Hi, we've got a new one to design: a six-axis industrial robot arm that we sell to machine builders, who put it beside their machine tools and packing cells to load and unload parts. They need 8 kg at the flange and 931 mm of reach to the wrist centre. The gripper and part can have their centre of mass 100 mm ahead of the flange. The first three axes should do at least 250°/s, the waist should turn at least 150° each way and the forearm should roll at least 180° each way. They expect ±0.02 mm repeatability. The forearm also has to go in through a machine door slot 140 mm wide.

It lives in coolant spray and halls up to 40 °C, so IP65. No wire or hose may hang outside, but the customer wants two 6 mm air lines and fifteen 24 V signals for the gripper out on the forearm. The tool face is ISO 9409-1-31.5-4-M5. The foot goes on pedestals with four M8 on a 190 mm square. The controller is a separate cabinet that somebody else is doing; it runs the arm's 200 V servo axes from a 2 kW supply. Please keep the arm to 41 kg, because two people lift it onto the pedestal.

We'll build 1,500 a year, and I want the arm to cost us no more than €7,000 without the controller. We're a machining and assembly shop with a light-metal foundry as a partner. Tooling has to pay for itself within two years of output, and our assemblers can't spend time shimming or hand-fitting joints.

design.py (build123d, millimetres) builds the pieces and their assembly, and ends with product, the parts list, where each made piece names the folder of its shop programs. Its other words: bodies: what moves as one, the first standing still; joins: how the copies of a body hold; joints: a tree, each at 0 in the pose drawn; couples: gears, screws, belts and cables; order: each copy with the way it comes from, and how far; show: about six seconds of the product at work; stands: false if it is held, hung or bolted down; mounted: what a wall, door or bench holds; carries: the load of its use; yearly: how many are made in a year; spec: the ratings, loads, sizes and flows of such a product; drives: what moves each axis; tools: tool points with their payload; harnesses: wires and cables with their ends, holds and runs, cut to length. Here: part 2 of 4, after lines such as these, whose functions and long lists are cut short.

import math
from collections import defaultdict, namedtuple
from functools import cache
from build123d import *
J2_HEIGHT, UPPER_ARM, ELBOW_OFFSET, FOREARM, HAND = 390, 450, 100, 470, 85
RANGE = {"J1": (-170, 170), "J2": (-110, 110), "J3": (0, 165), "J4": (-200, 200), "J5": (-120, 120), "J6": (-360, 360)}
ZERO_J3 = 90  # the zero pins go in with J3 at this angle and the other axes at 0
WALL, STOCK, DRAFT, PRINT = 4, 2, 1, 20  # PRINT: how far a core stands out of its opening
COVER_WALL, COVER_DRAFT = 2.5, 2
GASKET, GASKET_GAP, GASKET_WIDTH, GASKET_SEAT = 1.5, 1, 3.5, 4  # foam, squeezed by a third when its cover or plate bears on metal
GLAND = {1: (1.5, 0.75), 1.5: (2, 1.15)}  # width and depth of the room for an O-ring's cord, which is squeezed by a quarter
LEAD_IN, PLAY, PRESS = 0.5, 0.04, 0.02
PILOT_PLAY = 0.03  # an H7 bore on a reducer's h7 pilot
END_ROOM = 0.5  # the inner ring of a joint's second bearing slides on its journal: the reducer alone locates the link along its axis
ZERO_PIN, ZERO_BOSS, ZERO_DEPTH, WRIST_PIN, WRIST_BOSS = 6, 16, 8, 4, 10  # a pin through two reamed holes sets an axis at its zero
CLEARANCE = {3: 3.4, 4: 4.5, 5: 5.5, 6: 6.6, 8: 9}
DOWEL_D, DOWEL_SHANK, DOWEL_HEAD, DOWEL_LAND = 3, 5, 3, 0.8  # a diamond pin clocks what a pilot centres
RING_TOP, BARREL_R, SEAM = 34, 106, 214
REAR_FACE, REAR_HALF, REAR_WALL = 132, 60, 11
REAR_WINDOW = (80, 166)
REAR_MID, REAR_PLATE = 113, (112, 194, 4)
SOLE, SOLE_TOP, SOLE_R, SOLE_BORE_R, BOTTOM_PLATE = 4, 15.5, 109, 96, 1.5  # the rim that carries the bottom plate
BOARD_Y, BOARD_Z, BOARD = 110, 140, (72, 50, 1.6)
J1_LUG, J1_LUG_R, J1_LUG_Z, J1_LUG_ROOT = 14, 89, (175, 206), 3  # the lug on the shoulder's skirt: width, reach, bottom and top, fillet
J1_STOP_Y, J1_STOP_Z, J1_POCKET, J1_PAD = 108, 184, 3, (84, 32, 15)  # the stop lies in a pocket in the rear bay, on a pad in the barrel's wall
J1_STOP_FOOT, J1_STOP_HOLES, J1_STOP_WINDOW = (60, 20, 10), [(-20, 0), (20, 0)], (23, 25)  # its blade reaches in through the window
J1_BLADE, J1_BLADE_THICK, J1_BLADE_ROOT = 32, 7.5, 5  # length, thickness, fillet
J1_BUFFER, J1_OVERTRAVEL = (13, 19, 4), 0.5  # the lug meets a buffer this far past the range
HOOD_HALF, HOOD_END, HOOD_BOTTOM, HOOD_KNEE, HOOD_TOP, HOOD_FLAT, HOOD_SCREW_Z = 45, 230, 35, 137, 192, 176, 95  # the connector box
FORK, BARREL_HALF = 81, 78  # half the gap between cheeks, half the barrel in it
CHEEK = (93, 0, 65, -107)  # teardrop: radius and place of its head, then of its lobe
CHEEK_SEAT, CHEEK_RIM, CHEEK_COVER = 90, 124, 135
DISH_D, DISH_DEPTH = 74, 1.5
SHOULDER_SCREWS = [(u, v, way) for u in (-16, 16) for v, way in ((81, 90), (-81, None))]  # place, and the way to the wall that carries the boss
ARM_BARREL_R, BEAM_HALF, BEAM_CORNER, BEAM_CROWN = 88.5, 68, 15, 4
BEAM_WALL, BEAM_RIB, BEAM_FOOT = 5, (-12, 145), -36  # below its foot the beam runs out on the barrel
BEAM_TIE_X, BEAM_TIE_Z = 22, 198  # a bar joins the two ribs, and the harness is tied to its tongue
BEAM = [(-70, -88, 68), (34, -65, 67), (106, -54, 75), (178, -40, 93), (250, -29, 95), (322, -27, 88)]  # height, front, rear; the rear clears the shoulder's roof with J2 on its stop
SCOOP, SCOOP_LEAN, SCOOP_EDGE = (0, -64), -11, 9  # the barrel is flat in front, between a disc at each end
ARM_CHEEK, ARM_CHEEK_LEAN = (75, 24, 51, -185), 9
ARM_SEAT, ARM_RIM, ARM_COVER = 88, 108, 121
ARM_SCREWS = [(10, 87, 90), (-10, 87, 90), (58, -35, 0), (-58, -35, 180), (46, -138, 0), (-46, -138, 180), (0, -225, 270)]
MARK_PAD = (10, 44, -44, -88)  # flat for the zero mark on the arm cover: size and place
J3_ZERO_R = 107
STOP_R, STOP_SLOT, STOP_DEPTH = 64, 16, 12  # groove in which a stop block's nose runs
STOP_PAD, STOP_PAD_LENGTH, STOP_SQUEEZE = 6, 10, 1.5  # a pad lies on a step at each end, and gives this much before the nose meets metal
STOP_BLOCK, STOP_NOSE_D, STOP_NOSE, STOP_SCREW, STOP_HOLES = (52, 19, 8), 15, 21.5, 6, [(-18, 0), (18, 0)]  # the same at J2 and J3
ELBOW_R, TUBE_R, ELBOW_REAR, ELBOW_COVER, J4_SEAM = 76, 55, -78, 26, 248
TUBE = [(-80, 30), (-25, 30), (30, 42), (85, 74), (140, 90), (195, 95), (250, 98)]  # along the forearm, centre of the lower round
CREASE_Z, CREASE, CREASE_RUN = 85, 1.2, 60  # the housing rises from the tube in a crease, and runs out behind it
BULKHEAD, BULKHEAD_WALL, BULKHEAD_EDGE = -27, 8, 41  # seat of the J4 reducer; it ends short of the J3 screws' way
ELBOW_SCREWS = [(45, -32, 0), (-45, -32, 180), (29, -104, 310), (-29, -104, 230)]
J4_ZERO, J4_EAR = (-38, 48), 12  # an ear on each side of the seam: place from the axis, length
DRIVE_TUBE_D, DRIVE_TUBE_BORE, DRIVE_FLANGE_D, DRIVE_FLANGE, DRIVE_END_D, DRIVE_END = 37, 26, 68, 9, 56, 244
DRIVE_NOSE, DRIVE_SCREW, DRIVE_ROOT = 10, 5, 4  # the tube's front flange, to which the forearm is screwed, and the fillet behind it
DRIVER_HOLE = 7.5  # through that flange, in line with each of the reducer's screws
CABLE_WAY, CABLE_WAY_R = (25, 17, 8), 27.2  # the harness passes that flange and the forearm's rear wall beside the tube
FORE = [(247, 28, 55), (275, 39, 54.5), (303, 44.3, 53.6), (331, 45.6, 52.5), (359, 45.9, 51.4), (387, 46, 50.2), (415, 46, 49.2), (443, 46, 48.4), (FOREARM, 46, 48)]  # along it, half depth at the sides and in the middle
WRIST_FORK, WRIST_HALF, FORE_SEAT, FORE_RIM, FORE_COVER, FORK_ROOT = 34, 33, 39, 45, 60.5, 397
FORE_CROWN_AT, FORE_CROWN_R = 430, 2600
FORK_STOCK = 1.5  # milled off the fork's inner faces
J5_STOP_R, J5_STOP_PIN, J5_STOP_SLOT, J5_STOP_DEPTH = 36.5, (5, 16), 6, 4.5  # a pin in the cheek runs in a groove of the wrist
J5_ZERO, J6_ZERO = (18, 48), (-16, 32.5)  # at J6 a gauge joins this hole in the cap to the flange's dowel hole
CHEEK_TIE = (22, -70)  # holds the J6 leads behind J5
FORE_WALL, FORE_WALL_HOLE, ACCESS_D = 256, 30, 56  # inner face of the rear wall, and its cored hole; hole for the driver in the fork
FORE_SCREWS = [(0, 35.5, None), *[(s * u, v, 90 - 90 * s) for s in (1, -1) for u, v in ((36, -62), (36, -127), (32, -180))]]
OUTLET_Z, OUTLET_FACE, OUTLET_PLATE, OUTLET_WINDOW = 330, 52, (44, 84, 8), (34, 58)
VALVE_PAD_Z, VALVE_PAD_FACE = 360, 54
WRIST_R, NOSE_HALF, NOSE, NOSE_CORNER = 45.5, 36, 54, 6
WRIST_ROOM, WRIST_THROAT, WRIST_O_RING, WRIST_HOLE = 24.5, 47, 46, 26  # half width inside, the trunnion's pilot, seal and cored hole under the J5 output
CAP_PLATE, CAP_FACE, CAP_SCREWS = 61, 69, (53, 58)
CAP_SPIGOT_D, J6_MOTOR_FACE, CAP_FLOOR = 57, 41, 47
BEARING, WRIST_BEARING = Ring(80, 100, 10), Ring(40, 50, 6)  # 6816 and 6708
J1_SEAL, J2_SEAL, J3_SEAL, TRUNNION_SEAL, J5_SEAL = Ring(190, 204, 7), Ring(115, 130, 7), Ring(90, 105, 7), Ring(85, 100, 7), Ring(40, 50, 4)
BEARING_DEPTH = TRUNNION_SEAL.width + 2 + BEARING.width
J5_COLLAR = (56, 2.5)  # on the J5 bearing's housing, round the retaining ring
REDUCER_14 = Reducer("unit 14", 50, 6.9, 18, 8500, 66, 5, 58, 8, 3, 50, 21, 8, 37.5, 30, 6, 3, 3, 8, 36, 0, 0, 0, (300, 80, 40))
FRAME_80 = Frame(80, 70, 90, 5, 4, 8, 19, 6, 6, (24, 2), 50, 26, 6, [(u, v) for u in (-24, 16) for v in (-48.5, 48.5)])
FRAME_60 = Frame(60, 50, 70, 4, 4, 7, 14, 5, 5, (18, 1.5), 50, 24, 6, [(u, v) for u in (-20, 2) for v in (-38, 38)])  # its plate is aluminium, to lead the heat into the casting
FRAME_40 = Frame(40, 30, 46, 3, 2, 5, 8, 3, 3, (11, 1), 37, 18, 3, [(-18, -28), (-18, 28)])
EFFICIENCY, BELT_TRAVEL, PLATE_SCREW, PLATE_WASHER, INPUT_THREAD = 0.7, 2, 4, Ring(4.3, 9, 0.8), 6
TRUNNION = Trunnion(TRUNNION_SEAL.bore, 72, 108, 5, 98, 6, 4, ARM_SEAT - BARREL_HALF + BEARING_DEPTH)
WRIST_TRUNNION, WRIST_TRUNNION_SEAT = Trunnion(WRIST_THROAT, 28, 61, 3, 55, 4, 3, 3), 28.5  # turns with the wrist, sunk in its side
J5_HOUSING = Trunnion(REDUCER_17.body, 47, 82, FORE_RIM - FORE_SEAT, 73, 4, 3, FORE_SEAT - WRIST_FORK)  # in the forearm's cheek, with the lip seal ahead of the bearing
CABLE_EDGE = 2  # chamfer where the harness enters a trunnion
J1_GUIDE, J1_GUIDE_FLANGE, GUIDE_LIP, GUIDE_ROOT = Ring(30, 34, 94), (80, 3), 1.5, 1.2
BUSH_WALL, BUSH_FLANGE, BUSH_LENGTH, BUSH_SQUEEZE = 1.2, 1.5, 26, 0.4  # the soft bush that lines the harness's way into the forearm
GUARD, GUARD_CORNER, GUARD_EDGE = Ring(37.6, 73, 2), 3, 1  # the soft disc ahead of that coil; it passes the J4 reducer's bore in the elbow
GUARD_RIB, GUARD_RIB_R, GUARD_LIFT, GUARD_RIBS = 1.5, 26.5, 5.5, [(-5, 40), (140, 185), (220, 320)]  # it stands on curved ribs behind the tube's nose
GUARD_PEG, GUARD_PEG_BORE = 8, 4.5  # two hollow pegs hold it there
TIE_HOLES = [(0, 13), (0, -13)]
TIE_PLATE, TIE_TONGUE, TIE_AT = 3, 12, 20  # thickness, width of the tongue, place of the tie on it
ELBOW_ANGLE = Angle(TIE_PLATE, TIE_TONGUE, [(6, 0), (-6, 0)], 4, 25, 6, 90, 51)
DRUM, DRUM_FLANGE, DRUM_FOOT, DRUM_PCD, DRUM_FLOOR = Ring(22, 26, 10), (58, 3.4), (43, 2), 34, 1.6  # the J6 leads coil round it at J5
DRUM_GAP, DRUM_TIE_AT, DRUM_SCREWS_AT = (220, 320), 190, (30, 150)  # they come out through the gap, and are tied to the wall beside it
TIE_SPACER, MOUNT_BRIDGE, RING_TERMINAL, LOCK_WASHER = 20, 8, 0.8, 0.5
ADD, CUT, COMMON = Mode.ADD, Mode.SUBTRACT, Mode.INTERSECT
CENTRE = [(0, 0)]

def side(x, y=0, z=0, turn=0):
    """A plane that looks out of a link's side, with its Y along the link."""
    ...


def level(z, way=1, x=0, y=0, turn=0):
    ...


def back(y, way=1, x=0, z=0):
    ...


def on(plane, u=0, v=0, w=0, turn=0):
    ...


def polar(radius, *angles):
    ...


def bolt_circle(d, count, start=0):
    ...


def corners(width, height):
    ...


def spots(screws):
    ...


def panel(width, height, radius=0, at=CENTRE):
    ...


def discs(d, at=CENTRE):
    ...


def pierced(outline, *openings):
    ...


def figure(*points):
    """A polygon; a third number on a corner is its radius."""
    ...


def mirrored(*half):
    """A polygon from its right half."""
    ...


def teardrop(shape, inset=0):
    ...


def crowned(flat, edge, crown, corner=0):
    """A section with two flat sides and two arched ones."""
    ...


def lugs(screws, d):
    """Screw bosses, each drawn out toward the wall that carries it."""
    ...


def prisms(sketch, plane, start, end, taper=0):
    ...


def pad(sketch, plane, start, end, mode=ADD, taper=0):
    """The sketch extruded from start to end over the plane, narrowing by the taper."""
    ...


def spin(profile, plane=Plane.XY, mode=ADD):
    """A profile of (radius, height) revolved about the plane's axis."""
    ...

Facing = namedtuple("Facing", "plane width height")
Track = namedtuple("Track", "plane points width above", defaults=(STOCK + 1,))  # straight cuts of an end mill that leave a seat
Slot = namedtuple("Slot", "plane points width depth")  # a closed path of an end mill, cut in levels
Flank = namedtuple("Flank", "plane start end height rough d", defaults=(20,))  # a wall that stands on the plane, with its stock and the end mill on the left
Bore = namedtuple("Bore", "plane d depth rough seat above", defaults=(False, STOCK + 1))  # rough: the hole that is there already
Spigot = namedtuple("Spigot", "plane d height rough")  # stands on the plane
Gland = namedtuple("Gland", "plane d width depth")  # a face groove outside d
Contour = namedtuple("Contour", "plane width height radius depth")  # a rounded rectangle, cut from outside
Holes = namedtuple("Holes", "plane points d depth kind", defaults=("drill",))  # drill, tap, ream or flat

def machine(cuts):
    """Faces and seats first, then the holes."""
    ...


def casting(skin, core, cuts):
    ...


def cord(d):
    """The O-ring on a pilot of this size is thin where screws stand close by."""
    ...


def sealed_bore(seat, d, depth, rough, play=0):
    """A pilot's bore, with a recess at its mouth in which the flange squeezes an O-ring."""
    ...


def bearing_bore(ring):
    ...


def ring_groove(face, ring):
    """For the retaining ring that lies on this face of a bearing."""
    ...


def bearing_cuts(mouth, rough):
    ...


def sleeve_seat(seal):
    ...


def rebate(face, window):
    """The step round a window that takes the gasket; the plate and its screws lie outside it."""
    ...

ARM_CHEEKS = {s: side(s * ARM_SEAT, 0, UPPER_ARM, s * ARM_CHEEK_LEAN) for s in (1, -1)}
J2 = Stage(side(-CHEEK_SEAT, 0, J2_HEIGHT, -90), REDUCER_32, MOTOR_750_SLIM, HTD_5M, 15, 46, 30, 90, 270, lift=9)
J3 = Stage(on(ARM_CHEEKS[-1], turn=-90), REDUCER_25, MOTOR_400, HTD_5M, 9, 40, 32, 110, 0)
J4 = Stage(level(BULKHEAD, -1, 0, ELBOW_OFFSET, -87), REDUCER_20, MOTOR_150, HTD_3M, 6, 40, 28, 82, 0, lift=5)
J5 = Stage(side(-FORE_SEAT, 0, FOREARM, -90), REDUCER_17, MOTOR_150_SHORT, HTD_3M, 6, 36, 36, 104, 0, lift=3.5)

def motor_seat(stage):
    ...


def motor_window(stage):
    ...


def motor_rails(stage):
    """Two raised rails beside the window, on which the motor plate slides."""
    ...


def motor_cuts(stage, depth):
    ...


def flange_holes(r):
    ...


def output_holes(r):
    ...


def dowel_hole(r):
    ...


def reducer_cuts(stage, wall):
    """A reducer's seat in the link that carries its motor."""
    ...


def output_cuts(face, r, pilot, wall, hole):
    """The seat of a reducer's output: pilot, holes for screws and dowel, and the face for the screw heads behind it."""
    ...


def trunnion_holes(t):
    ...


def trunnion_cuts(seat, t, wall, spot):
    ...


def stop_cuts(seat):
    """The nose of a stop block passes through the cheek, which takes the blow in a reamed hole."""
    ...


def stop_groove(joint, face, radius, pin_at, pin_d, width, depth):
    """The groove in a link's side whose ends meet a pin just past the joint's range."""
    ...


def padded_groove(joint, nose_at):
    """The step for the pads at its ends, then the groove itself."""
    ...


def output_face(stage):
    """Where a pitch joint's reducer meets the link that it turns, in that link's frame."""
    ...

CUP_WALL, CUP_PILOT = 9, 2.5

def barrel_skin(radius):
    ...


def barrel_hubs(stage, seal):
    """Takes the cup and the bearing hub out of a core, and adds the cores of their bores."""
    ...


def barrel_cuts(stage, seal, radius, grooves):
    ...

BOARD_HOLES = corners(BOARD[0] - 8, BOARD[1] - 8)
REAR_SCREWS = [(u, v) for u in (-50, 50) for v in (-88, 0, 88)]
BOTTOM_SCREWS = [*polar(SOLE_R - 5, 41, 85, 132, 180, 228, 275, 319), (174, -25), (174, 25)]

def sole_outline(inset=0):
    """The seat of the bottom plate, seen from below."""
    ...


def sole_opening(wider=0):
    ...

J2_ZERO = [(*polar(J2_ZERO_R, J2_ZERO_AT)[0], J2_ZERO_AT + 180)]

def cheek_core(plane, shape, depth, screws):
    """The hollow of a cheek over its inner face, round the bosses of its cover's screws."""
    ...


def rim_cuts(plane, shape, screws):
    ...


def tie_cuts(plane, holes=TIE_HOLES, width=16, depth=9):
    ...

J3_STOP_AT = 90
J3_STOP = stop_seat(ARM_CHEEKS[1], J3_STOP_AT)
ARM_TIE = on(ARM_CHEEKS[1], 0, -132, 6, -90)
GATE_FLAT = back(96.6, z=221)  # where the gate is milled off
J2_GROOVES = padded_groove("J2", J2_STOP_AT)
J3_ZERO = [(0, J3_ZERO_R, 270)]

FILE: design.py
BEAM_TIE = Plane((BEAM_TIE_X, BEAM_RIB[0] - BEAM_WALL / 2, BEAM_TIE_Z), (0, 0, -1), (0, 1, 0))


def beam(inset=0, foot=None):
    """The beam between barrel and fork."""
    half, corner = BEAM_HALF - inset, BEAM_CORNER - inset
    with BuildPart() as body:
        for z, front, rear in BEAM:
            front, rear = front + inset, rear - inset
            with BuildSketch(Plane.XY.offset(z - inset * (z == BEAM[-1][0]))):
                add(crowned(half, (rear - front) / 2 - BEAM_CROWN, (rear - front) / 2, corner).moved(Pos(0, (front + rear) / 2)))
        loft()
        fillet(body.faces().sort_by(Axis.Z)[-1].edges(), corner - 3)
        if foot:
            split(bisect_by=Plane.XY.offset(foot))
    return body.part


def scoop(inset=0):
    floor = Plane(Pos(*SCOOP) * Rot(SCOOP_LEAN, 0, 0))
    pad(panel(2 * (BEAM_HALF + 1 + inset), 2 * (30 + inset), SCOOP_EDGE + inset, [(0, -30)]), floor, -ARM_BARREL_R, ARM_BARREL_R, CUT)


@cache
def upper_arm_skin():
    with BuildPart() as skin:
        pad(discs(2 * ARM_BARREL_R + PRINT), Plane.YZ, -FORK - STOCK, FORK + STOCK)
        scoop()
        add(beam())
        add(barrel_skin(ARM_BARREL_R), mode=COMMON)
        add(beam(foot=BEAM_FOOT))
        for cheek in ARM_CHEEKS.values():
            pad(teardrop(ARM_CHEEK, -0.5), cheek, FORK - ARM_SEAT, ARM_RIM + STOCK - ARM_SEAT, taper=DRAFT)
            pad(discs(2 * ARM_CHEEK[2] + 3, [(0, ARM_CHEEK[3])]), cheek, BEAM_HALF - BEAM_CORNER - ARM_SEAT, FORK - ARM_SEAT, taper=DRAFT)
        pad(lugs(J2_ZERO, ZERO_BOSS), side(BEAM_CORNER - BEAM_HALF), 0, BARREL_HALF - 1 + BEAM_CORNER - BEAM_HALF, taper=2 * DRAFT)
        pad(lugs(J3_ZERO, ZERO_BOSS), ARM_CHEEKS[-1].offset(FORK - ARM_SEAT), 0, 2 * ZERO_PIN, taper=2 * DRAFT)
    return skin.part


@cache
def upper_arm_core():
    r, lobe = J3.reducer, [(0, ARM_CHEEK[3])]
    with BuildPart() as core:
        half = BARREL_HALF - WALL
        spin([(0, -half), (ARM_BARREL_R - WALL, -half, 3), (ARM_BARREL_R - WALL + 1, 0), (ARM_BARREL_R - WALL, half, 3), (0, half)], Plane.YZ)
        scoop(WALL)
        add(beam(BEAM_WALL, BEAM_FOOT))
        barrel_hubs(J2, J2_SEAL)
        for s, cheek in ARM_CHEEKS.items():
            pad(panel(WALL, 120), side(s * BEAM_HALF, *BEAM_RIB), -WALL - 8, 0, CUT)  # rib along the beam
            add(cheek_core(cheek.offset(FORK - ARM_SEAT), ARM_CHEEK, ARM_RIM - FORK, ARM_SCREWS))
            pad(discs(2 * (ARM_CHEEK[2] - WALL), lobe), cheek, BEAM_HALF - BEAM_CORNER - WALL - ARM_SEAT, FORK - ARM_SEAT - 1)
            pad(panel(WALL, 80, at=[(-34, -100), (34, -100)]), cheek, -WALL, 8, CUT)  # ribs in the cheek
        pad(discs(r.od), J3.seat, -6, STOCK, CUT)
        pad(discs(TRUNNION.flange_d), ARM_CHEEKS[1], -6, STOCK, CUT)
        pad(panel(STOP_BLOCK[0] + 2, STOP_BLOCK[1] + 3.5, 8), J3_STOP, -6, STOCK, CUT)
        pad(motor_rails(J3), motor_seat(J3), -6, STOCK, CUT)
        pad(discs(r.body - 2 * STOCK), J3.seat, FORK - ARM_SEAT - 1, PRINT)
        pad(discs(TRUNNION.pilot - 2 * STOCK), ARM_CHEEKS[1], FORK - ARM_SEAT - 1, PRINT)
        pad(motor_window(J3), motor_seat(J3), -10, STOCK + 1)
        pad(discs(76, [(0, ARM_CHEEK[3] + 6)]), ARM_CHEEKS[1], -10, 0)  # cable window
        pad(discs(11, TIE_HOLES), ARM_TIE, -10, STOCK, CUT)
        pad(panel(TIE_TONGUE, 2 * BEAM_HALF, at=[(0, BEAM_TIE_X)]), BEAM_TIE, 0, BEAM_WALL, CUT)
        pad(tongue(0, TIE_AT), BEAM_TIE, 0, BEAM_WALL, CUT)
    return core.part


ARM_RIMS = [cheek.offset(ARM_RIM - ARM_SEAT) for cheek in ARM_CHEEKS.values()]
UPPER_ARM_CUTS = [
    *[cut for rim in ARM_RIMS for cut in rim_cuts(rim, ARM_CHEEK, ARM_SCREWS)],
    *barrel_cuts(J2, J2_SEAL, ARM_BARREL_R, J2_GROOVES),
    *trunnion_cuts(ARM_CHEEKS[1], TRUNNION, ARM_SEAT - FORK, TRUNNION.flange_d + 2),
    Track(J3_STOP, STOP_HOLES, 20),
    *stop_cuts(J3_STOP),
    *tie_cuts(ARM_TIE),
    *reducer_cuts(J3, ARM_SEAT - FORK),
    *motor_cuts(J3, 10),
    Facing(GATE_FLAT, 50, 40),
    Holes(side(1 - BARREL_HALF), spots(J2_ZERO), ZERO_PIN, ZERO_DEPTH, "ream"),
    Holes(ARM_CHEEKS[-1].offset(FORK + 2 * ZERO_PIN - ARM_SEAT), spots(J3_ZERO), ZERO_PIN, 2 * ZERO_PIN + 1, "ream"),
]


def make_upper_arm():
    return casting(upper_arm_skin(), upper_arm_core(), UPPER_ARM_CUTS)


# ---- Elbow
ELBOW_RIM = level(ELBOW_REAR, -1, 0, ELBOW_OFFSET)
ELBOW_BACK = (TUBE_R, 0, TUBE_R, TUBE[0][1] - ELBOW_OFFSET)
ELBOW_NOSE = level(J4_SEAM, 1, 0, ELBOW_OFFSET)
TUBE_BOSS = side(54, 52, 100)  # the face of the cast boss under the tube
ELBOW_TIE = level(BULKHEAD, -1, 41, 51, -82)
J3_GROOVES = padded_groove("J3", J3_STOP_AT + ARM_CHEEK_LEAN)
ELBOW_ZERO = side(1 - BARREL_HALF, *polar(J3_ZERO_R, 90 + ARM_CHEEK_LEAN - ZERO_J3)[0])


def j4_ear(y, start, end):
    pad(panel(WRIST_BOSS + 2, end - start, 2), side(-1, y + J4_ZERO[1], (start + end) / 2), 0, WRIST_BOSS / 2 - J4_ZERO[0] - 1, taper=1.5 * DRAFT)


def elbow_tube(inset=0):
    with BuildPart() as body:
        for z, low in TUBE:
            with BuildSketch(Plane.XY.offset(z)):
                add(teardrop((TUBE_R, ELBOW_OFFSET, TUBE_R, low), inset))
        loft()
    return body.part


@cache
def elbow_skin():
    with BuildPart() as skin:
        add(elbow_tube())
        spin([(0, -CREASE_RUN), (TUBE_R - CREASE, -CREASE_RUN), (TUBE_R + CREASE, -2 * CREASE, 3), (TUBE_R - CREASE, CREASE), (0, CREASE)], level(CREASE_Z, 1, 0, ELBOW_OFFSET, -90))
        add(barrel_skin(ELBOW_R))
        pad(panel(16, 24, 4), TUBE_BOSS, -33, 0, taper=3 * DRAFT)
        pad(discs(ZERO_BOSS), ELBOW_ZERO, TUBE_R - WALL - BARREL_HALF, 0, taper=2 * DRAFT)
        j4_ear(ELBOW_OFFSET, J4_SEAM - J4_EAR, J4_SEAM - 0.5)
    return skin.part


@cache
def elbow_core():
    r, nose = J4.reducer, BEARING.od / 2 - 3
    with BuildPart() as core:
        add(elbow_tube(WALL + 0.5))
        half = BARREL_HALF - WALL
        spin([(0, -half), (ELBOW_R - WALL, -half, 3), (ELBOW_R - WALL + 1, 0), (ELBOW_R - WALL, half, 3), (0, half)], Plane.YZ)
        pad(teardrop(ELBOW_BACK, WALL + 1), ELBOW_RIM, -1, PRINT)
        barrel_hubs(J3, J3_SEAL)
        spin([(0, PRINT), (TUBE_R + 5, PRINT), (TUBE_R + 5, -BEARING_DEPTH - 12), (nose, -BEARING_DEPTH - 3), (0, -BEARING_DEPTH - 3)], ELBOW_NOSE, CUT)
        pad(discs(2 * nose - 0.5), ELBOW_NOSE, -2 * BEARING_DEPTH, PRINT)
        pad(mirrored((TUBE_R + 5, BULKHEAD_EDGE), (TUBE_R + 5, ELBOW_OFFSET + TUBE_R + 5)), Plane.XY, BULKHEAD + 2, BULKHEAD + BULKHEAD_WALL, CUT)
        barrel_cup = J3.reducer.body + 4
        pad(discs(barrel_cup), output_face(J3), CUP_PILOT, 2 * PRINT)
        pad(discs(r.od), J4.seat, -4, STOCK, CUT)
        pad(motor_rails(J4), motor_seat(J4), -J4.lift - BULKHEAD_WALL, STOCK, CUT)
        pad(discs(11, ELBOW_ANGLE.holes), ELBOW_TIE, -BULKHEAD_WALL, STOCK, CUT)
        pad(discs(r.body - 2 * STOCK), J4.seat, -PRINT, PRINT)
        pad(motor_window(J4), motor_seat(J4), -PRINT, STOCK + 1)
        pad(lugs(ELBOW_SCREWS, 11), ELBOW_RIM, -14, STOCK, CUT)
    return core.part


ELBOW_CUTS = [
    *barrel_cuts(J3, J3_SEAL, ELBOW_R, J3_GROOVES),
    *rim_cuts(ELBOW_RIM, ELBOW_BACK, ELBOW_SCREWS),
    *reducer_cuts(J4, BULKHEAD_WALL),
    *motor_cuts(J4, 9),
    *tie_cuts(ELBOW_TIE, ELBOW_ANGLE.holes, 12, BULKHEAD_WALL + 2),
    Facing(ELBOW_NOSE, 2 * TUBE_R + 6, 2 * TUBE_R + 6),
    *bearing_cuts(ELBOW_NOSE, BEARING.od - 7),
    Holes(ELBOW_ZERO, CENTRE, ZERO_PIN, ZERO_DEPTH, "ream"),
    Holes(ELBOW_NOSE, [J4_ZERO], WRIST_PIN, J4_EAR + 1, "ream"),
]


def make_elbow():
    return casting(elbow_skin(), elbow_core(), ELBOW_CUTS)


# ---- Forearm
FORE_RIMS = [side(s * FORE_RIM, 0, FOREARM) for s in (1, -1)]
J5_HOUSING_SEAT = side(FORE_SEAT, 0, FOREARM)
J5_STOP_AT = 270
FORK_WALL = FORE_SEAT - WRIST_FORK + FORK_STOCK  # before its inner face is milled
J4_TRACK = level(J4_SEAM + 1, -1)
FORE_ZERO = side(-FORE_SEAT - WALL, J5_ZERO[0], FOREARM + J5_ZERO[1])
CHEEK_MOUNT = on(FORE_RIMS[0], *CHEEK_TIE, turn=-90)
FORE_END = J4_SEAM - BEARING_DEPTH
DRIVE_SEAT = level(DRIVE_END, -1)
DRIVE_SCREWS = polar(J4.reducer.out_pcd / 2, 0, 45, 135, 225, 270, 315)  # the dowel and the harness take the other two places
J4_BUSH_SEAT = level(FORE_WALL, y=CABLE_WAY_R)
OUTLET = back(-OUTLET_FACE, -1, z=OUTLET_Z)
OUTLET_SCREWS = corners(OUTLET_PLATE[0] - 14, OUTLET_PLATE[1] - 12)
VALVE_PAD = back(VALVE_PAD_FACE, z=VALVE_PAD_Z)
FORE_TIE = Plane((-8 - TIE_SPACER, 19, 305), (0, 0, -1), (1, 0, 0))


def forearm_side(inset=0):
    """The outline of the forearm's side covers, about J5."""
    r, rear = FORE[-1][1] - inset, J4_SEAM + 1.5 + inset - FOREARM
    with BuildSketch() as outline:
        add(mirrored((FORE[0][1] + 2.5 - 0.7 * inset, rear, 12 - inset), (r, -172 + 0.2 * inset, 110 - inset), (r, 0)))
        Circle(r)
    return outline.sketch


def forearm_body(inset=0):
    with BuildPart() as body:
        for z, edge, crown in FORE:
            with BuildSketch(Plane.XY.offset(z)):
                add(crowned(FORE_RIM + STOCK - 1.5 * inset, edge - inset * edge / crown, crown - inset))
        loft()
    return body.part


def fork_gap():
    with BuildPart() as gap:
        pad(panel(2 * (WRIST_FORK - FORK_STOCK), 140, 2, [(0, FORK_ROOT + 70)]), back(0), -TUBE_R - PRINT, TUBE_R + PRINT)
    return gap.part


@cache
def forearm_skin():
    flat, (_, edge, crown) = FORE_RIM + STOCK, FORE[-1]
    with BuildPart() as skin:
        add(forearm_body())
        with BuildSketch(Plane.XY.offset(FOREARM)):
            add(crowned(flat, edge, crown))
            split(bisect_by=Plane.XZ, keep=Keep.BOTTOM)
        revolve(axis=Axis((0, 0, FOREARM), (1, 0, 0)), revolution_arc=180)
        pad(discs(TRUNNION_SEAL.bore + 3), Plane.XY, FORE_END - STOCK, FORE[0][0])
        pad(crowned(OUTLET_PLATE[0] / 2 + 1, OUTLET_PLATE[1] / 2 + 0.5, OUTLET_PLATE[1] / 2 + 2, 6), OUTLET, -8, 1.5 * STOCK)
        pad(crowned(18, 6.3, 7.5, 5), VALVE_PAD, -8, STOCK)
        j4_ear(0, J4_SEAM + 1.5, J4_SEAM + 1 + J4_EAR)
        pad(lugs([(0, 0, 290)], WRIST_BOSS), FORE_ZERO, WRIST_FORK - FORK_STOCK - FORE_SEAT - WALL, 0, taper=2 * DRAFT)
    return skin.part


@cache
def forearm_core():
    r = J5.reducer
    with BuildPart() as core:
        add(forearm_body(WALL))
        pad(forearm_side(WALL), FORE_RIMS[0], -PRINT, 0)
        pad(panel(2 * TUBE_R, 2 * TUBE_R, at=[(TUBE_R + WALL + 2 - FORE_SEAT, 0)]), Plane.XY, FORE_WALL, FORK_ROOT - WALL, COMMON)
        for rim in FORE_RIMS:
            pad(forearm_side(WALL), rim, FORE_SEAT - 1 - FORE_RIM, PRINT)
            pad(lugs(FORE_SCREWS[1:], 9), rim, -11, STOCK, CUT)
        pad(discs(r.od), J5.seat, -4, STOCK, CUT)
        pad(discs(J5_HOUSING.flange_d), J5_HOUSING_SEAT, -4, STOCK, CUT)
        pad(discs(11), CHEEK_MOUNT, -8, STOCK, CUT)
        pad(motor_rails(J5), motor_seat(J5), -J5.lift - 4, STOCK, CUT)
        pad(panel(OUTLET_PLATE[0], OUTLET_PLATE[1], 6), OUTLET, -9, 0, CUT)
        pad(panel(36, 14, 6), VALVE_PAD, -11, 0, CUT)
        pad(discs(11, TIE_HOLES), FORE_TIE, -8, STOCK, CUT)
        pad(discs(r.body - 2 * STOCK), J5.seat, -8, PRINT)
        pad(discs(J5_HOUSING.pilot - 2 * STOCK), J5_HOUSING_SEAT, -8, PRINT)
        pad(motor_window(J5), motor_seat(J5), -J5.lift - 10, STOCK + 1)
        pad(panel(*OUTLET_WINDOW, 6), OUTLET, -12, PRINT)
        pad(discs(ACCESS_D), Plane.XY, FORK_ROOT - WALL - 1, FORK_ROOT + 1)
        hollow = BEARING.bore / 2 - WALL
        spin([(0, FORE_END - PRINT), (hollow, FORE_END - PRINT), (hollow, DRIVE_END - CUP_PILOT), (FORE_WALL_HOLE / 2, DRIVE_END - CUP_PILOT), (FORE_WALL_HOLE / 2, FORE_WALL + 1), (0, FORE_WALL + 1)])
        add(fork_gap())
    return core.part

FOREARM_CUTS = [
    *[cut for rim in FORE_RIMS for cut in (Facing(on(rim, 0, -88), 2 * TUBE_R, 276), Holes(rim, spots(FORE_SCREWS[1:]), 3, 7, "tap"))],
    *trunnion_cuts(J5_HOUSING_SEAT, J5_HOUSING, FORK_WALL, J5_HOUSING.flange_d + 2),
    Holes(J5_HOUSING_SEAT, polar(J5_STOP_R, J5_STOP_AT), J5_STOP_PIN[0] - PRESS, FORK_WALL + 1, "ream"),
    Holes(CHEEK_MOUNT, CENTRE, 4, 6, "tap"),
    Holes(FORE_ZERO, CENTRE, WRIST_PIN, FORK_WALL + WALL + 1, "ream"),
    *[Flank(back(-way / 2, way), *[(s * WRIST_FORK, z) for z in (FORK_ROOT + 11, FOREARM + TUBE_R + 5)][::s], TUBE_R, FORK_STOCK) for way in (1, -1) for s in (1, -1)],
    *tie_cuts(FORE_TIE, depth=12),
    *reducer_cuts(J5, FORK_WALL),
    *motor_cuts(J5, 8),
    Facing(level(FORE_END, -1), BEARING.od, BEARING.od),
    Spigot(level(FORE_END + BEARING.width + END_ROOM, -1), BEARING.bore - PLAY, BEARING.width + END_ROOM, TRUNNION_SEAL.bore + 3),
    Spigot(J4_TRACK, sleeve_seat(TRUNNION_SEAL), BEARING_DEPTH + 1 - BEARING.width - END_ROOM, 2 * TUBE_R + 2),
    Holes(J4_TRACK, [(-J4_ZERO[0], J4_ZERO[1])], WRIST_PIN, J4_EAR + 1, "ream"),
    Bore(DRIVE_SEAT.offset(CUP_PILOT), DRIVE_END_D, CUP_PILOT, FORE_WALL_HOLE, True),
    Slot(level(FORE_END, -1, y=CABLE_WAY_R), corners(*(size - 2 * CABLE_WAY[2] for size in CABLE_WAY[:2])), 2 * CABLE_WAY[2], FORE_WALL - FORE_END + 1),
    Holes(DRIVE_SEAT, [(-x, y) for x, y in DRIVE_SCREWS], CLEARANCE[DRIVE_SCREW], FORE_WALL - DRIVE_END + 1),
    Holes(DRIVE_SEAT, dowel_hole(J4.reducer), DOWEL_D, DOWEL_SHANK, "ream"),
    Facing(OUTLET, OUTLET_PLATE[0] + 6, OUTLET_PLATE[1] + 6),
    rebate(OUTLET, OUTLET_WINDOW),
    Holes(OUTLET, OUTLET_SCREWS, 3, 6, "tap"),
    Track(VALVE_PAD, [(-16, 0), (16, 0)], 16),
    Holes(VALVE_PAD, [(-11, 0), (11, 0)], 4, 6, "tap"),
]


def make_forearm():
    return casting(forearm_skin(), forearm_core(), FOREARM_CUTS)


# ---- Wrist
WRIST_WALL = -output_face(J5).origin.X - WRIST_ROOM + 0.5


@cache
def wrist_skin():
    end = WRIST_HALF + STOCK
    with BuildPart() as skin:
        spin([(0, -end), (WRIST_R, -end), (WRIST_R + 1, 0), (WRIST_R, end), (0, end)], Plane.YZ)
        pad(figure((0, -NOSE_HALF - 1), (end, -NOSE_HALF, NOSE_CORNER + 3), (end, NOSE_HALF, NOSE_CORNER + 3), (0, NOSE_HALF + 1), (-end, NOSE_HALF, NOSE_CORNER + 3), (-end, -NOSE_HALF, NOSE_CORNER + 3)), Plane.XY, 0, NOSE + STOCK)
    return skin.part


@cache
def wrist_core():
    with BuildPart() as core:
        spin([(0, -WRIST_ROOM), (WRIST_R - WALL + 0.5, -WRIST_ROOM, 4), (WRIST_R - WALL + 0.5, WRIST_ROOM, 4), (0, WRIST_ROOM)], Plane.YZ)
        pad(mirrored((WRIST_R, -WRIST_R), (WRIST_R, 12), (NOSE_HALF - WALL, 25)), Plane.YZ, -WRIST_HALF, WRIST_HALF, COMMON)
        pad(panel(2 * WRIST_ROOM, 2 * (NOSE_HALF - WALL), 8), Plane.XY, 0, J6_MOTOR_FACE + 3)
        pad(discs(CAP_SPIGOT_D - 2 * STOCK), Plane.XY, J6_MOTOR_FACE - 1, NOSE + PRINT)
        pad(discs(WRIST_THROAT - 1), output_face(J5), -WRIST_WALL - 1.5, 0, CUT)
        pad(discs(WRIST_HOLE), side(-WRIST_HALF), -PRINT, PRINT)
        pad(discs(WRIST_THROAT - 2 * STOCK), side(WRIST_HALF), -PRINT, PRINT)
    return core.part


WRIST_CUTS = [
    *[Facing(side(s * WRIST_HALF, 0, 5), 2 * WRIST_R + 6, WRIST_R + NOSE + 8) for s in (1, -1)],
    Bore(side(WRIST_HALF), WRIST_TRUNNION.flange_d + 0.5, WRIST_HALF - WRIST_TRUNNION_SEAT, WRIST_THROAT - 2 * STOCK),
    *sealed_bore(side(WRIST_TRUNNION_SEAT), WRIST_THROAT, WRIST_TRUNNION_SEAT - WRIST_ROOM + 0.5, WRIST_THROAT - 2 * STOCK),
    Holes(side(WRIST_TRUNNION_SEAT), trunnion_holes(WRIST_TRUNNION), WRIST_TRUNNION.screw, 6.5, "tap"),
    stop_groove("J5", side(WRIST_HALF), J5_STOP_R, J5_STOP_AT, J5_STOP_PIN[0], J5_STOP_SLOT, J5_STOP_DEPTH),
    Holes(side(-WRIST_HALF, *J5_ZERO), CENTRE, WRIST_PIN, 5, "ream"),
    *output_cuts(output_face(J5), J5.reducer, WRIST_HALF + output_face(J5).origin.X, WRIST_WALL, WRIST_HOLE),
    Gland(output_face(J5), WRIST_O_RING, *GLAND[cord(WRIST_O_RING)]),
    Facing(level(NOSE), 2 * WRIST_HALF + 6, 2 * NOSE_HALF + 6),
    *sealed_bore(level(NOSE), CAP_SPIGOT_D, NOSE - J6_MOTOR_FACE + 0.5, CAP_SPIGOT_D - 2 * STOCK),
    Holes(level(NOSE), corners(*CAP_SCREWS), 4, 8.5, "tap"),
    Holes(level(NOSE), [J6_ZERO], DOWEL_D, DOWEL_SHANK, "ream"),
]


def make_wrist():
    return casting(wrist_skin(), wrist_core(), WRIST_CUTS)


def motor_holes(frame):
    return bolt_circle(frame.pcd, frame.count, 45)


WRIST_CAP_CUTS = [
    *sealed_bore(level(CAP_FACE), REDUCER_14.body, CAP_FACE - CAP_FLOOR, 0, PILOT_PLAY),
    Holes(level(CAP_FACE), flange_holes(REDUCER_14), REDUCER_14.screw, 8, "tap"),
    Bore(level(J6_MOTOR_FACE, -1), FRAME_40.pilot, CAP_FLOOR - J6_MOTOR_FACE + 0.5, 0, True),
    Holes(level(J6_MOTOR_FACE, -1, turn=90), motor_holes(FRAME_40), FRAME_40.screw, CAP_FLOOR - J6_MOTOR_FACE + 1.5, "tap"),
    Holes(level(CAP_PLATE), corners(*CAP_SCREWS), CLEARANCE[4], CAP_PLATE - NOSE + 1),
    Holes(level(CAP_PLATE), corners(*CAP_SCREWS), 8, 2, "flat"),
    Holes(level(CAP_PLATE), [J6_ZERO], DOWEL_D, CAP_PLATE - NOSE + 1, "ream"),  # one hole takes the wrist's dowel from behind and the gauge from the front
]


def make_wrist_cap():
    with BuildPart() as cap:
        pad(panel(2 * WRIST_HALF, 2 * NOSE_HALF, NOSE_CORNER), Plane.XY, NOSE, CAP_PLATE)
        pad(discs(2 * WRIST_HALF - 0.5), Plane.XY, CAP_PLATE, CAP_FACE)
        pad(discs(CAP_SPIGOT_D - PLAY), Plane.XY, J6_MOTOR_FACE, NOSE)
        chamfer([cap.edges().sort_by(Axis.Z)[k] for k in (0, -1)], LEAD_IN)
        machine(WRIST_CAP_CUTS)
    return cap.part


# ---- Connector box
HOOD_RIM = back(REAR_FACE + REAR_PLATE[2], -1, z=REAR_MID)
HOOD_LAND = Contour(on(HOOD_RIM, 0, -1), 81, 151, 3, GASKET_GAP)  # the screw bosses stand proud of the rim, which takes the gasket
HOOD_FACE = back(HOOD_END)
HOOD_SIDE_SCREWS = [(s * (HOOD_HALF - 7.5), HOOD_SCREW_Z - REAR_MID, 90 - 90 * s) for s in (1, -1)]
HOOD_END_SCREWS = [(0, HOOD_TOP - 8 - REAR_MID, 90), (0, HOOD_BOTTOM + 6 - REAR_MID, 270)]
HOOD_GRIP = 31
POWER_SOCKET, POWER_FLANGE, POWER_CUTOUT, POWER_SCREWS = on(HOOD_FACE, 0, 87), (43, 93), (35, 65), corners(32, 83)  # size 10B
ROUND_SOCKETS, ROUND_WALL = [side(3 - HOOD_HALF, 196, z) for z in (124, 66)], 8  # on the far wall, clear of the power hood's levers
AIR_PORTS, AIR_FLOOR, AIR_THREAD = [(22, 162), (-22, 162)], 10, 12  # near the rim, where a finger reaches their collets
POWER_BACK, ROUND_BACK, FITTING_TOP = 14, 13, 19  # how far sockets and fittings reach in from their seats
EARTH_BOSS = 14  # length of the boss for the box's earth screw
BOX_EARTH, PLATE_EARTH = on(HOOD_RIM, HOOD_HALF - 12, 36, -16), (HOOD_HALF - 14, -50, 0)


def hood_body(inset=0):
    start, end, low, top = HOOD_RIM.origin.Y - STOCK - (PRINT if inset else 0), HOOD_END + STOCK - 2 * inset, HOOD_BOTTOM - 1 + inset, HOOD_TOP - inset
    lean = (end - start) * math.tan(math.radians(1.5 * DRAFT))
    with BuildPart() as body:
        with BuildSketch(Plane.YZ):
            with BuildLine():
                Polyline((HOOD_FLAT - inset / 2, top), (start, top + lean / 2), (start, low - lean), (end, low), (end, HOOD_KNEE))
                SagittaArc((end, HOOD_KNEE), (HOOD_FLAT - inset / 2, top), -5)
            make_face()
        extrude(amount=2 * HOOD_HALF, both=True)
        pad(mirrored((HOOD_HALF - inset - 2 + lean, start), (HOOD_HALF - inset - 2, end)), Plane.XY, 0, SEAM, COMMON)
        fillet([e for e in body.edges() if abs(e.center().X) > 1 and e.center().Y > start + 1], 7 - inset)
    return body.part


@cache
def connector_box_skin():
    with BuildPart() as skin:
        add(hood_body())
        pad(lugs(HOOD_SIDE_SCREWS, 13), HOOD_RIM, HOOD_RIM.origin.Y - HOOD_END - STOCK, -HOOD_GRIP, CUT, taper=1.5 * DRAFT)
    return skin.part


@cache
def connector_box_core():
    with BuildPart() as core:
        add(hood_body(WALL))
        pad(lugs(HOOD_SIDE_SCREWS, 19), HOOD_RIM, -2 * HOOD_HALF, WALL - HOOD_GRIP, CUT, taper=1.5 * DRAFT)
        pad(lugs(HOOD_SIDE_SCREWS, 9), HOOD_RIM, -HOOD_GRIP, STOCK, CUT, taper=DRAFT)
        pad(lugs(HOOD_END_SCREWS, 14), HOOD_RIM, -2 * HOOD_HALF, STOCK, CUT, taper=DRAFT)
        pad(discs(AIR_THREAD + 2 * WALL, AIR_PORTS), Plane.XY, HOOD_BOTTOM - 5, HOOD_BOTTOM + AIR_FLOOR, CUT)
        pad(lugs([(0, 0, 0)], 10), BOX_EARTH, -EARTH_BOSS, 1, CUT)
        for socket in ROUND_SOCKETS:
            pad(discs(24), socket, -ROUND_WALL, 0, CUT)
        pad(panel(POWER_CUTOUT[0] + 1, POWER_CUTOUT[1] + 1, 3), POWER_SOCKET, -POWER_BACK, PRINT)
    return core.part


CONNECTOR_BOX_CUTS = [
    Facing(HOOD_RIM, 2 * HOOD_HALF + 6, HOOD_TOP - HOOD_BOTTOM + 12),
    HOOD_LAND,
    Holes(HOOD_RIM, spots(HOOD_SIDE_SCREWS), CLEARANCE[4], HOOD_GRIP + 1),
    Holes(HOOD_RIM, spots(HOOD_END_SCREWS), 4, 9, "tap"),
    Facing(on(HOOD_FACE, 0, 88), 2 * HOOD_HALF, 116),
    Holes(POWER_SOCKET, POWER_SCREWS, 4, 8, "tap"),
    *[cut for socket in ROUND_SOCKETS for cut in (Holes(socket.offset(STOCK), CENTRE, 28, STOCK, "flat"), Holes(socket, CENTRE, 16, ROUND_WALL + 3, "tap"))],
    Holes(level(HOOD_BOTTOM - 1.5 * STOCK, -1), [(-x, y) for x, y in AIR_PORTS], 18, 1.5 * STOCK, "flat"),
    Holes(level(HOOD_BOTTOM, -1), [(-x, y) for x, y in AIR_PORTS], AIR_THREAD, AIR_FLOOR + 2.5, "tap"),
    Holes(BOX_EARTH.offset(1), CENTRE, 11, 1, "flat"),
    Holes(BOX_EARTH, CENTRE, 4, 8, "tap"),
]


def make_connector_box():
    return casting(connector_box_skin(), connector_box_core(), CONNECTOR_BOX_CUTS)


# ---- Moulded covers: the rim lies on z = 0, and the screw wells reach through the gasket's gap to the casting
# In a plastic cover each screw bears on a flanged metal sleeve, and that on the casting
Cover = namedtuple("Cover", "outline height edge screws screw sleeve", defaults=(None,))
Sleeve = namedtuple("Sleeve", "bore od flange_d")
SLEEVE_M4, SLEEVE_M3, SLEEVE_FLANGE, SLEEVE_GRIP = Sleeve(4.3, 6, 7.6), Sleeve(3.3, 4.6, 5.8), 0.5, 0.06
SHOULDER_COVER = Cover(lambda inset: teardrop(CHEEK, inset), CHEEK_COVER - CHEEK_RIM - GASKET_GAP, 6, SHOULDER_SCREWS, 4)
UPPER_ARM_COVER = Cover(lambda inset: teardrop(ARM_CHEEK, inset), ARM_COVER - ARM_RIM - GASKET_GAP, 6, ARM_SCREWS, 4, SLEEVE_M4)
REAR_COVER = Cover(lambda inset: teardrop(ELBOW_BACK, inset), ELBOW_COVER, 20, ELBOW_SCREWS, 4, SLEEVE_M4)
FOREARM_COVER = Cover(forearm_side, FORE_COVER - FORE_RIM - GASKET_GAP, 5.5, FORE_SCREWS, 3, SLEEVE_M3)
WELL_FLOOR = 2


def well(cover):
    """The hole in a screw's well, and the height of its floor."""
    return (cover.sleeve.od - SLEEVE_GRIP, WELL_FLOOR - SLEEVE_FLANGE) if cover.sleeve else (CLEARANCE[cover.screw], WELL_FLOOR)


def cover_body(cover, inset=0):
    top = cover.height - inset
    with BuildPart() as body:
        if cover is FOREARM_COVER:
            pad(cover.outline(inset), Plane.XY, 0, top + 1, taper=COVER_DRAFT)
            pad(discs(2 * FORE_CROWN_R, [(FORE_CROWN_AT - FOREARM, top - FORE_CROWN_R)]), Plane.YZ, -TUBE_R, TUBE_R, COMMON)
        else:
            pad(cover.outline(inset), Plane.XY, 0, top, taper=COVER_DRAFT)
        fillet(body.faces().sort_by(Axis.Z)[-1].edges(), cover.edge - inset)
        if cover is SHOULDER_COVER:
            spin([(0, top - DISH_DEPTH), (DISH_D / 2 - 4, top - DISH_DEPTH), (DISH_D / 2 + 4, top + DISH_DEPTH), (0, top + DISH_DEPTH)], mode=CUT)
        if cover is UPPER_ARM_COVER and not inset:
            pad(panel(*MARK_PAD[:2], 2, [MARK_PAD[2:]]), Plane.XY, top + 1, top - 0.6, CUT, taper=20)
    return body.part


def cover_outside(cover):
    with BuildPart() as body:
        add(cover_body(cover))
        pad(discs(2 * cover.screw, spots(cover.screws)), Plane.XY, well(cover)[1], cover.height + 1, CUT, taper=-DRAFT)
    return body.part


def cover_inside(cover):
    with BuildPart() as room:
        add(cover_body(cover, COVER_WALL))
        pad(discs(2 * cover.screw + 3.5, spots(cover.screws)), Plane.XY, 0, cover.height, CUT, taper=-DRAFT)
    return room.part


def moulded_cover(cover):
    with BuildPart() as shell:
        add(cover_outside(cover))
        add(cover_inside(cover), mode=CUT)
        pad(discs(2 * cover.screw + 1.5, spots(cover.screws)), Plane.XY, 0, -GASKET_GAP, taper=COVER_DRAFT)
        pad(discs(well(cover)[0], spots(cover.screws)), Plane.XY, -GASKET_GAP, WELL_FLOOR, CUT)
    return shell.part


def make_shoulder_cover():
    return moulded_cover(SHOULDER_COVER)


def make_arm_cover():
    return moulded_cover(UPPER_ARM_COVER)


def make_elbow_cover():
    return moulded_cover(REAR_COVER)


def make_forearm_cover():
    return moulded_cover(FOREARM_COVER)


# ---- Guides: they keep the wires off the J1 reducer's fast input shaft, off the milled edges at J4, and on a wide bend at J5
J1_GUIDE_SCREWS = bolt_circle(J1_GUIDE_FLANGE[0] - 10, 3)
DRUM_SCREWS = polar(DRUM_PCD / 2, *DRUM_SCREWS_AT)
GUARD_PEGS = [output_holes(J4.reducer)[k] for k in (4, 7)]
GUIDE_DRAFT = 0.6


def j1_guide_bore(short=0):
    """Rounded at both ends. Without its lower lip, it is the mould's core."""
    r, (_, flange), tip = J1_GUIDE.bore / 2, J1_GUIDE_FLANGE, short - J1_GUIDE.width
    narrow = r + tip * math.tan(math.radians(GUIDE_DRAFT))
    lip = [(0, tip), (narrow, tip)] if short else [(0, tip - 1), (r + 2, tip - 1), (r + 2, tip), (narrow, tip, GUIDE_LIP)]
    with BuildPart() as bore:
        spin([*lip, (r, 0, 2 * flange), (r + 0.7 * flange, flange), (0, flange)])
        pad(discs(CLEARANCE[3], J1_GUIDE_SCREWS), Plane.XY, 0, flange)
    return bore.part


def make_j1_guide_tube():
    with BuildPart() as guide:
        pad(discs(J1_GUIDE_FLANGE[0]), Plane.XY, 0, J1_GUIDE_FLANGE[1])
        pad(discs(J1_GUIDE.od), Plane.XY, 0, -J1_GUIDE.width, taper=GUIDE_DRAFT)
        fillet(guide.edges().filter_by(GeomType.CIRCLE).sort_by_distance((0, 0, 0))[0], GUIDE_ROOT)
        add(j1_guide_bore(), mode=CUT)
    return guide.part


def cable_way(wider):
    width, height, radius = CABLE_WAY
    return panel(width + 2 * wider, height + 2 * wider, radius + wider)


def bush_bore():
    return prisms(cable_way(-BUSH_WALL), Plane.XY, BUSH_FLANGE, -BUSH_LENGTH, GUIDE_DRAFT)


def make_j4_guide_bush():
    """It is squeezed into the forearm's rear wall, and stands out behind the drive tube's nose."""
    with BuildPart() as bush:
        pad(cable_way(BUSH_FLANGE), Plane.XY, BUSH_FLANGE, 0, taper=COVER_DRAFT)
        pad(cable_way(BUSH_SQUEEZE / 2), Plane.XY, 0, -BUSH_LENGTH, taper=GUIDE_DRAFT)
        add(bush_bore(), mode=CUT)
    return bush.part


def make_j4_coil_guard():
    """It keeps the coil out of the forearm's hollow spigot. Its slot goes over the drive tube, and then lets the harness through."""
    slot, foot = panel(GUARD.bore, GUARD.od, at=[(0, GUARD.od / 2)]), -GUARD_LIFT
    with BuildPart() as guard:
        pad(pierced(discs(GUARD.od), discs(GUARD.bore), slot), Plane.XY, foot, foot - GUARD.width)
        fillet(guard.edges().filter_by(Axis.Z).group_by(Axis.Y)[-1], GUARD_CORNER)
        fillet(guard.edges().group_by(Axis.Z)[0], GUARD_EDGE)
        with BuildSketch(mode=Mode.PRIVATE) as ribs:
            for start, end in GUARD_RIBS:
                SlotArc(Edge.make_three_point_arc(*polar(GUARD_RIB_R, start, (start + end) / 2, end)), GUARD_RIB)
        pad(ribs.sketch, Plane.XY, foot, 0, taper=DRAFT)
        pad(discs(DRIVER_HOLE + BUSH_SQUEEZE, GUARD_PEGS), Plane.XY, foot, GUARD_PEG, taper=GUIDE_DRAFT)
        chamfer(guard.edges().group_by(Axis.Z)[-1], LEAD_IN)
        pad(discs(GUARD_PEG_BORE, GUARD_PEGS), Plane.XY, GUARD_PEG, foot, CUT, GUIDE_DRAFT)
    return guard.part


def tie_window():
    """Under the drum's wall, for the cable tie."""
    return prisms(panel(10, 4, 0.5, [(DRUM.od / 2 + 1, 0)]), level(0, turn=DRUM_TIE_AT), 0, DRUM_FLANGE[1], COVER_DRAFT)


def drum_wells():
    return prisms(discs(6.2, DRUM_SCREWS), Plane.XY, DRUM_FLOOR, DRUM.width, -DRAFT)


def make_wrist_cable_drum():
    (d, flange), (foot_d, foot), r, out, top = DRUM_FLANGE, DRUM_FOOT, DRUM.bore / 2, DRUM.od / 2, DRUM.width
    lean = top * math.tan(math.radians(DRAFT))
    with BuildPart() as drum:
        spin([(r - lean, 0), (foot_d / 2 - lean, 0), (foot_d / 2, foot), (d / 2, foot), (d / 2 - lean, flange, 1), (out + lean, flange), (out, top, 0.8), (r, top, 0.8)])
        pad(figure((0, 0), *polar(d, *DRUM_GAP)), Plane.XY, top, flange, CUT, COVER_DRAFT)
        pad(panel(10, 4, at=[(out, 0)]), level(top, turn=DRUM_TIE_AT), 0, -2, CUT, COVER_DRAFT)
        add([*tie_window(), *drum_wells()], mode=CUT)
        pad(discs(CLEARANCE[3], DRUM_SCREWS), Plane.XY, 0, DRUM_FLOOR, CUT)
    return drum.part


# ---- Flat pieces and gaskets
def flat(outline, thickness, cuts=()):
    with BuildPart() as plate:
        pad(outline, Plane.XY, 0, thickness)
        machine(cuts)
    return plate.part


def cover_gasket(cover):
    return flat(pierced(cover.outline(0.3), cover.outline(0.3 + GASKET_WIDTH)), GASKET)


def make_shoulder_gasket():
    return cover_gasket(SHOULDER_COVER)


def make_arm_gasket():
    return cover_gasket(UPPER_ARM_COVER)


def make_elbow_gasket():
    return cover_gasket(REAR_COVER)


def make_forearm_gasket():
    return cover_gasket(FOREARM_COVER)


def make_bottom_plate():
    return flat(pierced(sole_outline(), discs(CLEARANCE[4], BOTTOM_SCREWS)), BOTTOM_PLATE)


def make_bottom_gasket():
    return flat(pierced(sole_opening(GASKET_WIDTH), sole_opening()), GASKET)


def hood_window():
    return pierced(panel(2 * HOOD_HALF - 14, HOOD_TOP - HOOD_BOTTOM - 8, 5), lugs([*HOOD_SIDE_SCREWS, *HOOD_END_SCREWS, PLATE_EARTH], 13))


def make_rear_plate():
    return flat(pierced(panel(*REAR_PLATE[:2], 5), hood_window(), discs(CLEARANCE[4], REAR_SCREWS + spots(HOOD_END_SCREWS))), REAR_PLATE[2], REAR_PLATE_CUTS)


REAR_PLATE_CUTS = [Holes(level(REAR_PLATE[2]), spots([*HOOD_SIDE_SCREWS, PLATE_EARTH]), 4, REAR_PLATE[2] + 2, "tap")]


def window_gasket(width, height, corner=6):
    return flat(pierced(panel(width + 2 * GASKET_WIDTH, height + 2 * GASKET_WIDTH, 6), panel(width, height, corner)), GASKET)


def make_rear_gasket():
    return window_gasket(*REAR_WINDOW)


def make_box_gasket():
    return window_gasket(HOOD_LAND.width + 2, HOOD_LAND.height + 3, HOOD_LAND.radius)


def make_outlet_gasket():
    return window_gasket(*OUTLET_WINDOW)


OUTLET_SOCKET, OUTLET_PORTS = (0, -17), [(-8.5, 6), (8.5, 6)]
OUTLET_PLATE_CUTS = [
    Holes(level(OUTLET_PLATE[2]), OUTLET_SCREWS, CLEARANCE[3], OUTLET_PLATE[2] + 0.5),
    Holes(level(OUTLET_PLATE[2]), OUTLET_SCREWS, 6.5, 3.2, "flat"),
    Holes(level(OUTLET_PLATE[2]), OUTLET_PORTS, 5, OUTLET_PLATE[2] + 2, "tap"),
    Holes(level(OUTLET_PLATE[2]), [OUTLET_SOCKET], 16, OUTLET_PLATE[2] + 3, "tap"),
]


def make_outlet_plate():
    return flat(panel(*OUTLET_PLATE[:2], 6), OUTLET_PLATE[2], OUTLET_PLATE_CUTS)


def motor_plate_cuts(frame):
    return [Holes(level(frame.plate), motor_holes(frame), frame.screw, frame.plate + 2, "tap")]


def motor_plate(frame):
    """The motor's pilot lies in the middle; slots in the ears let the plate slide along the belt."""
    half, (first, _), (last, ear) = frame.size / 2 + 0.5, frame.slots[0], frame.slots[-1]
    edge = [(-half, half - 1, 3), (first - 9, ear + 7, 3)] if first - 9 > 4 - half else [(-half, ear + 7, 3)]
    if first - 8 < -half:
        edge = [(-half, half - 5, 3), (first - 8, half + 3, 3), (first - 8, ear + 7, 3)]
    nose = [(half - 4.5, half, 3), (half, half - 8, 3)] if frame is FRAME_60 else [(half, half - 1, 3)]  # cut back to clear the lobe of the shoulder's cheek
    edge += [(last + 8, ear + 7, 3), *nose]
    with BuildSketch() as slots:
        with Locations(*frame.slots):
            SlotCenterToCenter(2 * BELT_TRAVEL, CLEARANCE[PLATE_SCREW])
    outline = figure(*edge, *((u, -v, r) for u, v, r in edge[::-1]))
    return flat(pierced(outline, discs(frame.pilot + 0.3), slots.sketch), frame.plate, motor_plate_cuts(frame))


def make_motor_plate_80():
    return motor_plate(FRAME_80)


def make_motor_plate_60():
    return motor_plate(FRAME_60)


def make_motor_plate_40():
    return motor_plate(FRAME_40)


def tongue(start, tie, width=TIE_TONGUE):
    """The strip that a bundle is tied to; its barbs keep the tie on."""
    half, barb = width / 2, width / 5
    edge = [(start, half), (tie + width / 3, half), (tie + width / 3, half + barb, 0.4 * barb), (tie + 0.75 * width, half + barb, 0.8 * barb)]
    return figure(*edge, *((u, -v, *r) for u, v, *r in edge[::-1]))


def tie_foot(holes=TIE_HOLES, width=TIE_TONGUE, screw=4):
    return pierced(panel(*(2 * place + max(width, 2.5 * screw) for place in holes[0]), 3), discs(CLEARANCE[screw], holes))


def make_cable_plate():
    with BuildPart() as plate:
        pad(tie_foot(), Plane.XY, 0, TIE_PLATE)
        pad(tongue(0, TIE_AT), Plane.XY, 0, TIE_PLATE)
    return plate.part


def angle_tongue(a):
    """The inner face of a cable angle's tongue, from the end of its bend on."""
    return Plane(Pos(a.bend, 0, a.radius + a.sheet) * Rot(0, -a.angle, 0) * Rot(180, 0, 0)).offset(a.radius)


def make_cable_angle():
    a = ELBOW_ANGLE
    with BuildPart() as angle:
        pad(tie_foot(a.holes, a.width, a.screw), Plane.XY, 0, a.sheet)
        pad(pierced(panel(a.bend, a.width, at=[(a.bend / 2, 0)]), discs(CLEARANCE[a.screw], a.holes)), Plane.XY, 0, a.sheet)
        revolve(angle.faces().sort_by(Axis.X)[-1], Axis((a.bend, 0, a.radius + a.sheet), (0, -1, 0)), a.angle)
        pad(tongue(0, a.tie, a.width), angle_tongue(a), 0, a.sheet)
    return angle.part


def make_stop_pad():
    """It fills the end of its step, and its hollow side fits the nose."""
    return flat(pierced(discs(STOP_SLOT - 0.1), discs(STOP_NOSE_D, [(STOP_PAD_LENGTH, 0)])), STOP_PAD)


def make_j1_buffer():
    return flat(panel(*J1_BUFFER[:2], 1), J1_BUFFER[2])


BLADE_LEAN = 180 - RANGE["J1"][1] - J1_OVERTRAVEL
J1_STOP_PLAN = [size - 0.4 for size in J1_STOP_FOOT[:2]]
J1_STOP_CUTS = [Holes(level(J1_STOP_FOOT[2]), J1_STOP_HOLES, CLEARANCE[8], J1_STOP_FOOT[2] + 0.5)]


def blade_wedge():
    """Tip and heel of one side of the J1 stop's blade, which lies flat to the lug when that meets its buffer."""
    lean = math.radians(BLADE_LEAN)
    tip = (J1_STOP_Y - J1_BLADE) * math.tan(lean) - (J1_LUG / 2 + J1_BUFFER[2]) / math.cos(lean)
    return (tip, -J1_BLADE), (J1_BLADE_THICK / 2, (J1_BLADE_THICK / 2 - tip) / math.tan(lean) - J1_BLADE)


def make_j1_stop():
    """The blade bears the drive's peak of 4.8 kN. In a crash it folds at 10 kN, a third of what breaks the lug, and is changed behind the rear plate."""
    (length, width), foot = J1_STOP_PLAN, J1_STOP_FOOT[2]
    with BuildPart() as stop:
        pad(panel(length, width, width / 2 - 0.1), Plane.XY, -J1_BLADE, foot)
        pad(mirrored(*blade_wedge(), (J1_BLADE_THICK / 2, 0, J1_BLADE_ROOT), (length, 0), (length, foot)), Plane.XZ, -width, width, COMMON)
        machine(J1_STOP_CUTS)
    return stop.part


STOP_BLOCK_CUTS = [Holes(level(0, -1), STOP_HOLES, CLEARANCE[STOP_SCREW], STOP_BLOCK[2] + 0.5)]


def make_stop_block():
    with BuildPart() as block:
        pad(panel(*STOP_BLOCK[:2], STOP_BLOCK[1] // 2), Plane.XY, 0, STOP_BLOCK[2])
        pad(discs(STOP_NOSE_D - PLAY), Plane.XY, -STOP_NOSE, 0)
        chamfer(block.edges().sort_by(Axis.Z)[0], LEAD_IN)
        machine(STOP_BLOCK_CUTS)
    return block.part


def make_junction_board():
    return flat(pierced(panel(*BOARD[:2], 2), discs(3.2, BOARD_HOLES)), BOARD[2])


# ---- Turned pieces
# outside and inside: steps of (diameter, from, to) along the axis; a fourth number is a larger chamfer at the upper end, or the fillet to a shoulder there
Turned = namedtuple("Turned", "outside inside cuts")
EDGE = 0.3

def stepped(steps, way):
    """The outline of steps with their edges broken; way is 1 outside and -1 in a bore."""
    points = []
    for k, (d, start, end, *larger) in enumerate(steps):
        top = max([EDGE, *larger])
        free = [not 0 <= j < len(steps) or way * (d - steps[j][0]) > 0 for j in (k - 1, k + 1)]
        points += [(d / 2 - way * EDGE, start), (d / 2, start + EDGE)] if free[0] else [(d / 2, start)]
        points += [(d / 2, end - top), (d / 2 - way * top, end)] if free[1] else [(d / 2, end, *larger)]
    return points


def turned(shape):
    with BuildPart() as piece:
        spin(stepped(shape.outside, 1) + stepped(shape.inside, -1)[::-1])
        machine(shape.cuts)
    return piece.part


def flange_cuts(t):
    return Holes(level(t.flange), trunnion_holes(t), CLEARANCE[t.screw], t.flange + 0.5)


def trunnion(t):
    shoulder = BEARING.width + END_ROOM - t.reach
    return Turned([(BEARING.bore - PLAY, -t.reach, shoulder), (t.pilot - PLAY, shoulder, 0), (t.flange_d, 0, t.flange)], [(t.bore, -t.reach, t.flange, CABLE_EDGE)], [flange_cuts(t)])


def wrist_trunnion(t):
    end = JOURNAL_END - WRIST_TRUNNION_SEAT
    drum_holes = Holes(level(end), DRUM_SCREWS, 3, 6, "tap")
    return Turned([(t.pilot - PLAY, -t.reach, 0), (t.flange_d, 0, t.flange), (WRIST_BEARING.bore - PRESS, t.flange, end, 1)], [(t.bore, -t.reach, end, 1)], [flange_cuts(t), drum_holes])


def bearing_housing(t):
    top = t.flange + J5_COLLAR[1]
    bores = [(J5_SEAL.od, -t.reach, J5_SEAL.width - t.reach), (t.bore, J5_SEAL.width - t.reach, 0), (bearing_bore(WRIST_BEARING), 0, top)]
    holes = [Holes(level(t.flange), spots(FORE_SCREWS[:1]), 3, t.flange + 1, "tap"), Holes(level(t.flange), polar(J5_STOP_R, J5_STOP_AT), J5_STOP_PIN[0] + 0.1, t.flange + 0.5)]
    return Turned([(t.pilot - PLAY, -t.reach, 0), (t.flange_d, 0, t.flange), (J5_COLLAR[0], t.flange, top)], bores, [ring_groove(level(WRIST_BEARING.width), WRIST_BEARING), flange_cuts(t), *holes])


JOURNAL_END = FORE_RIM + 1
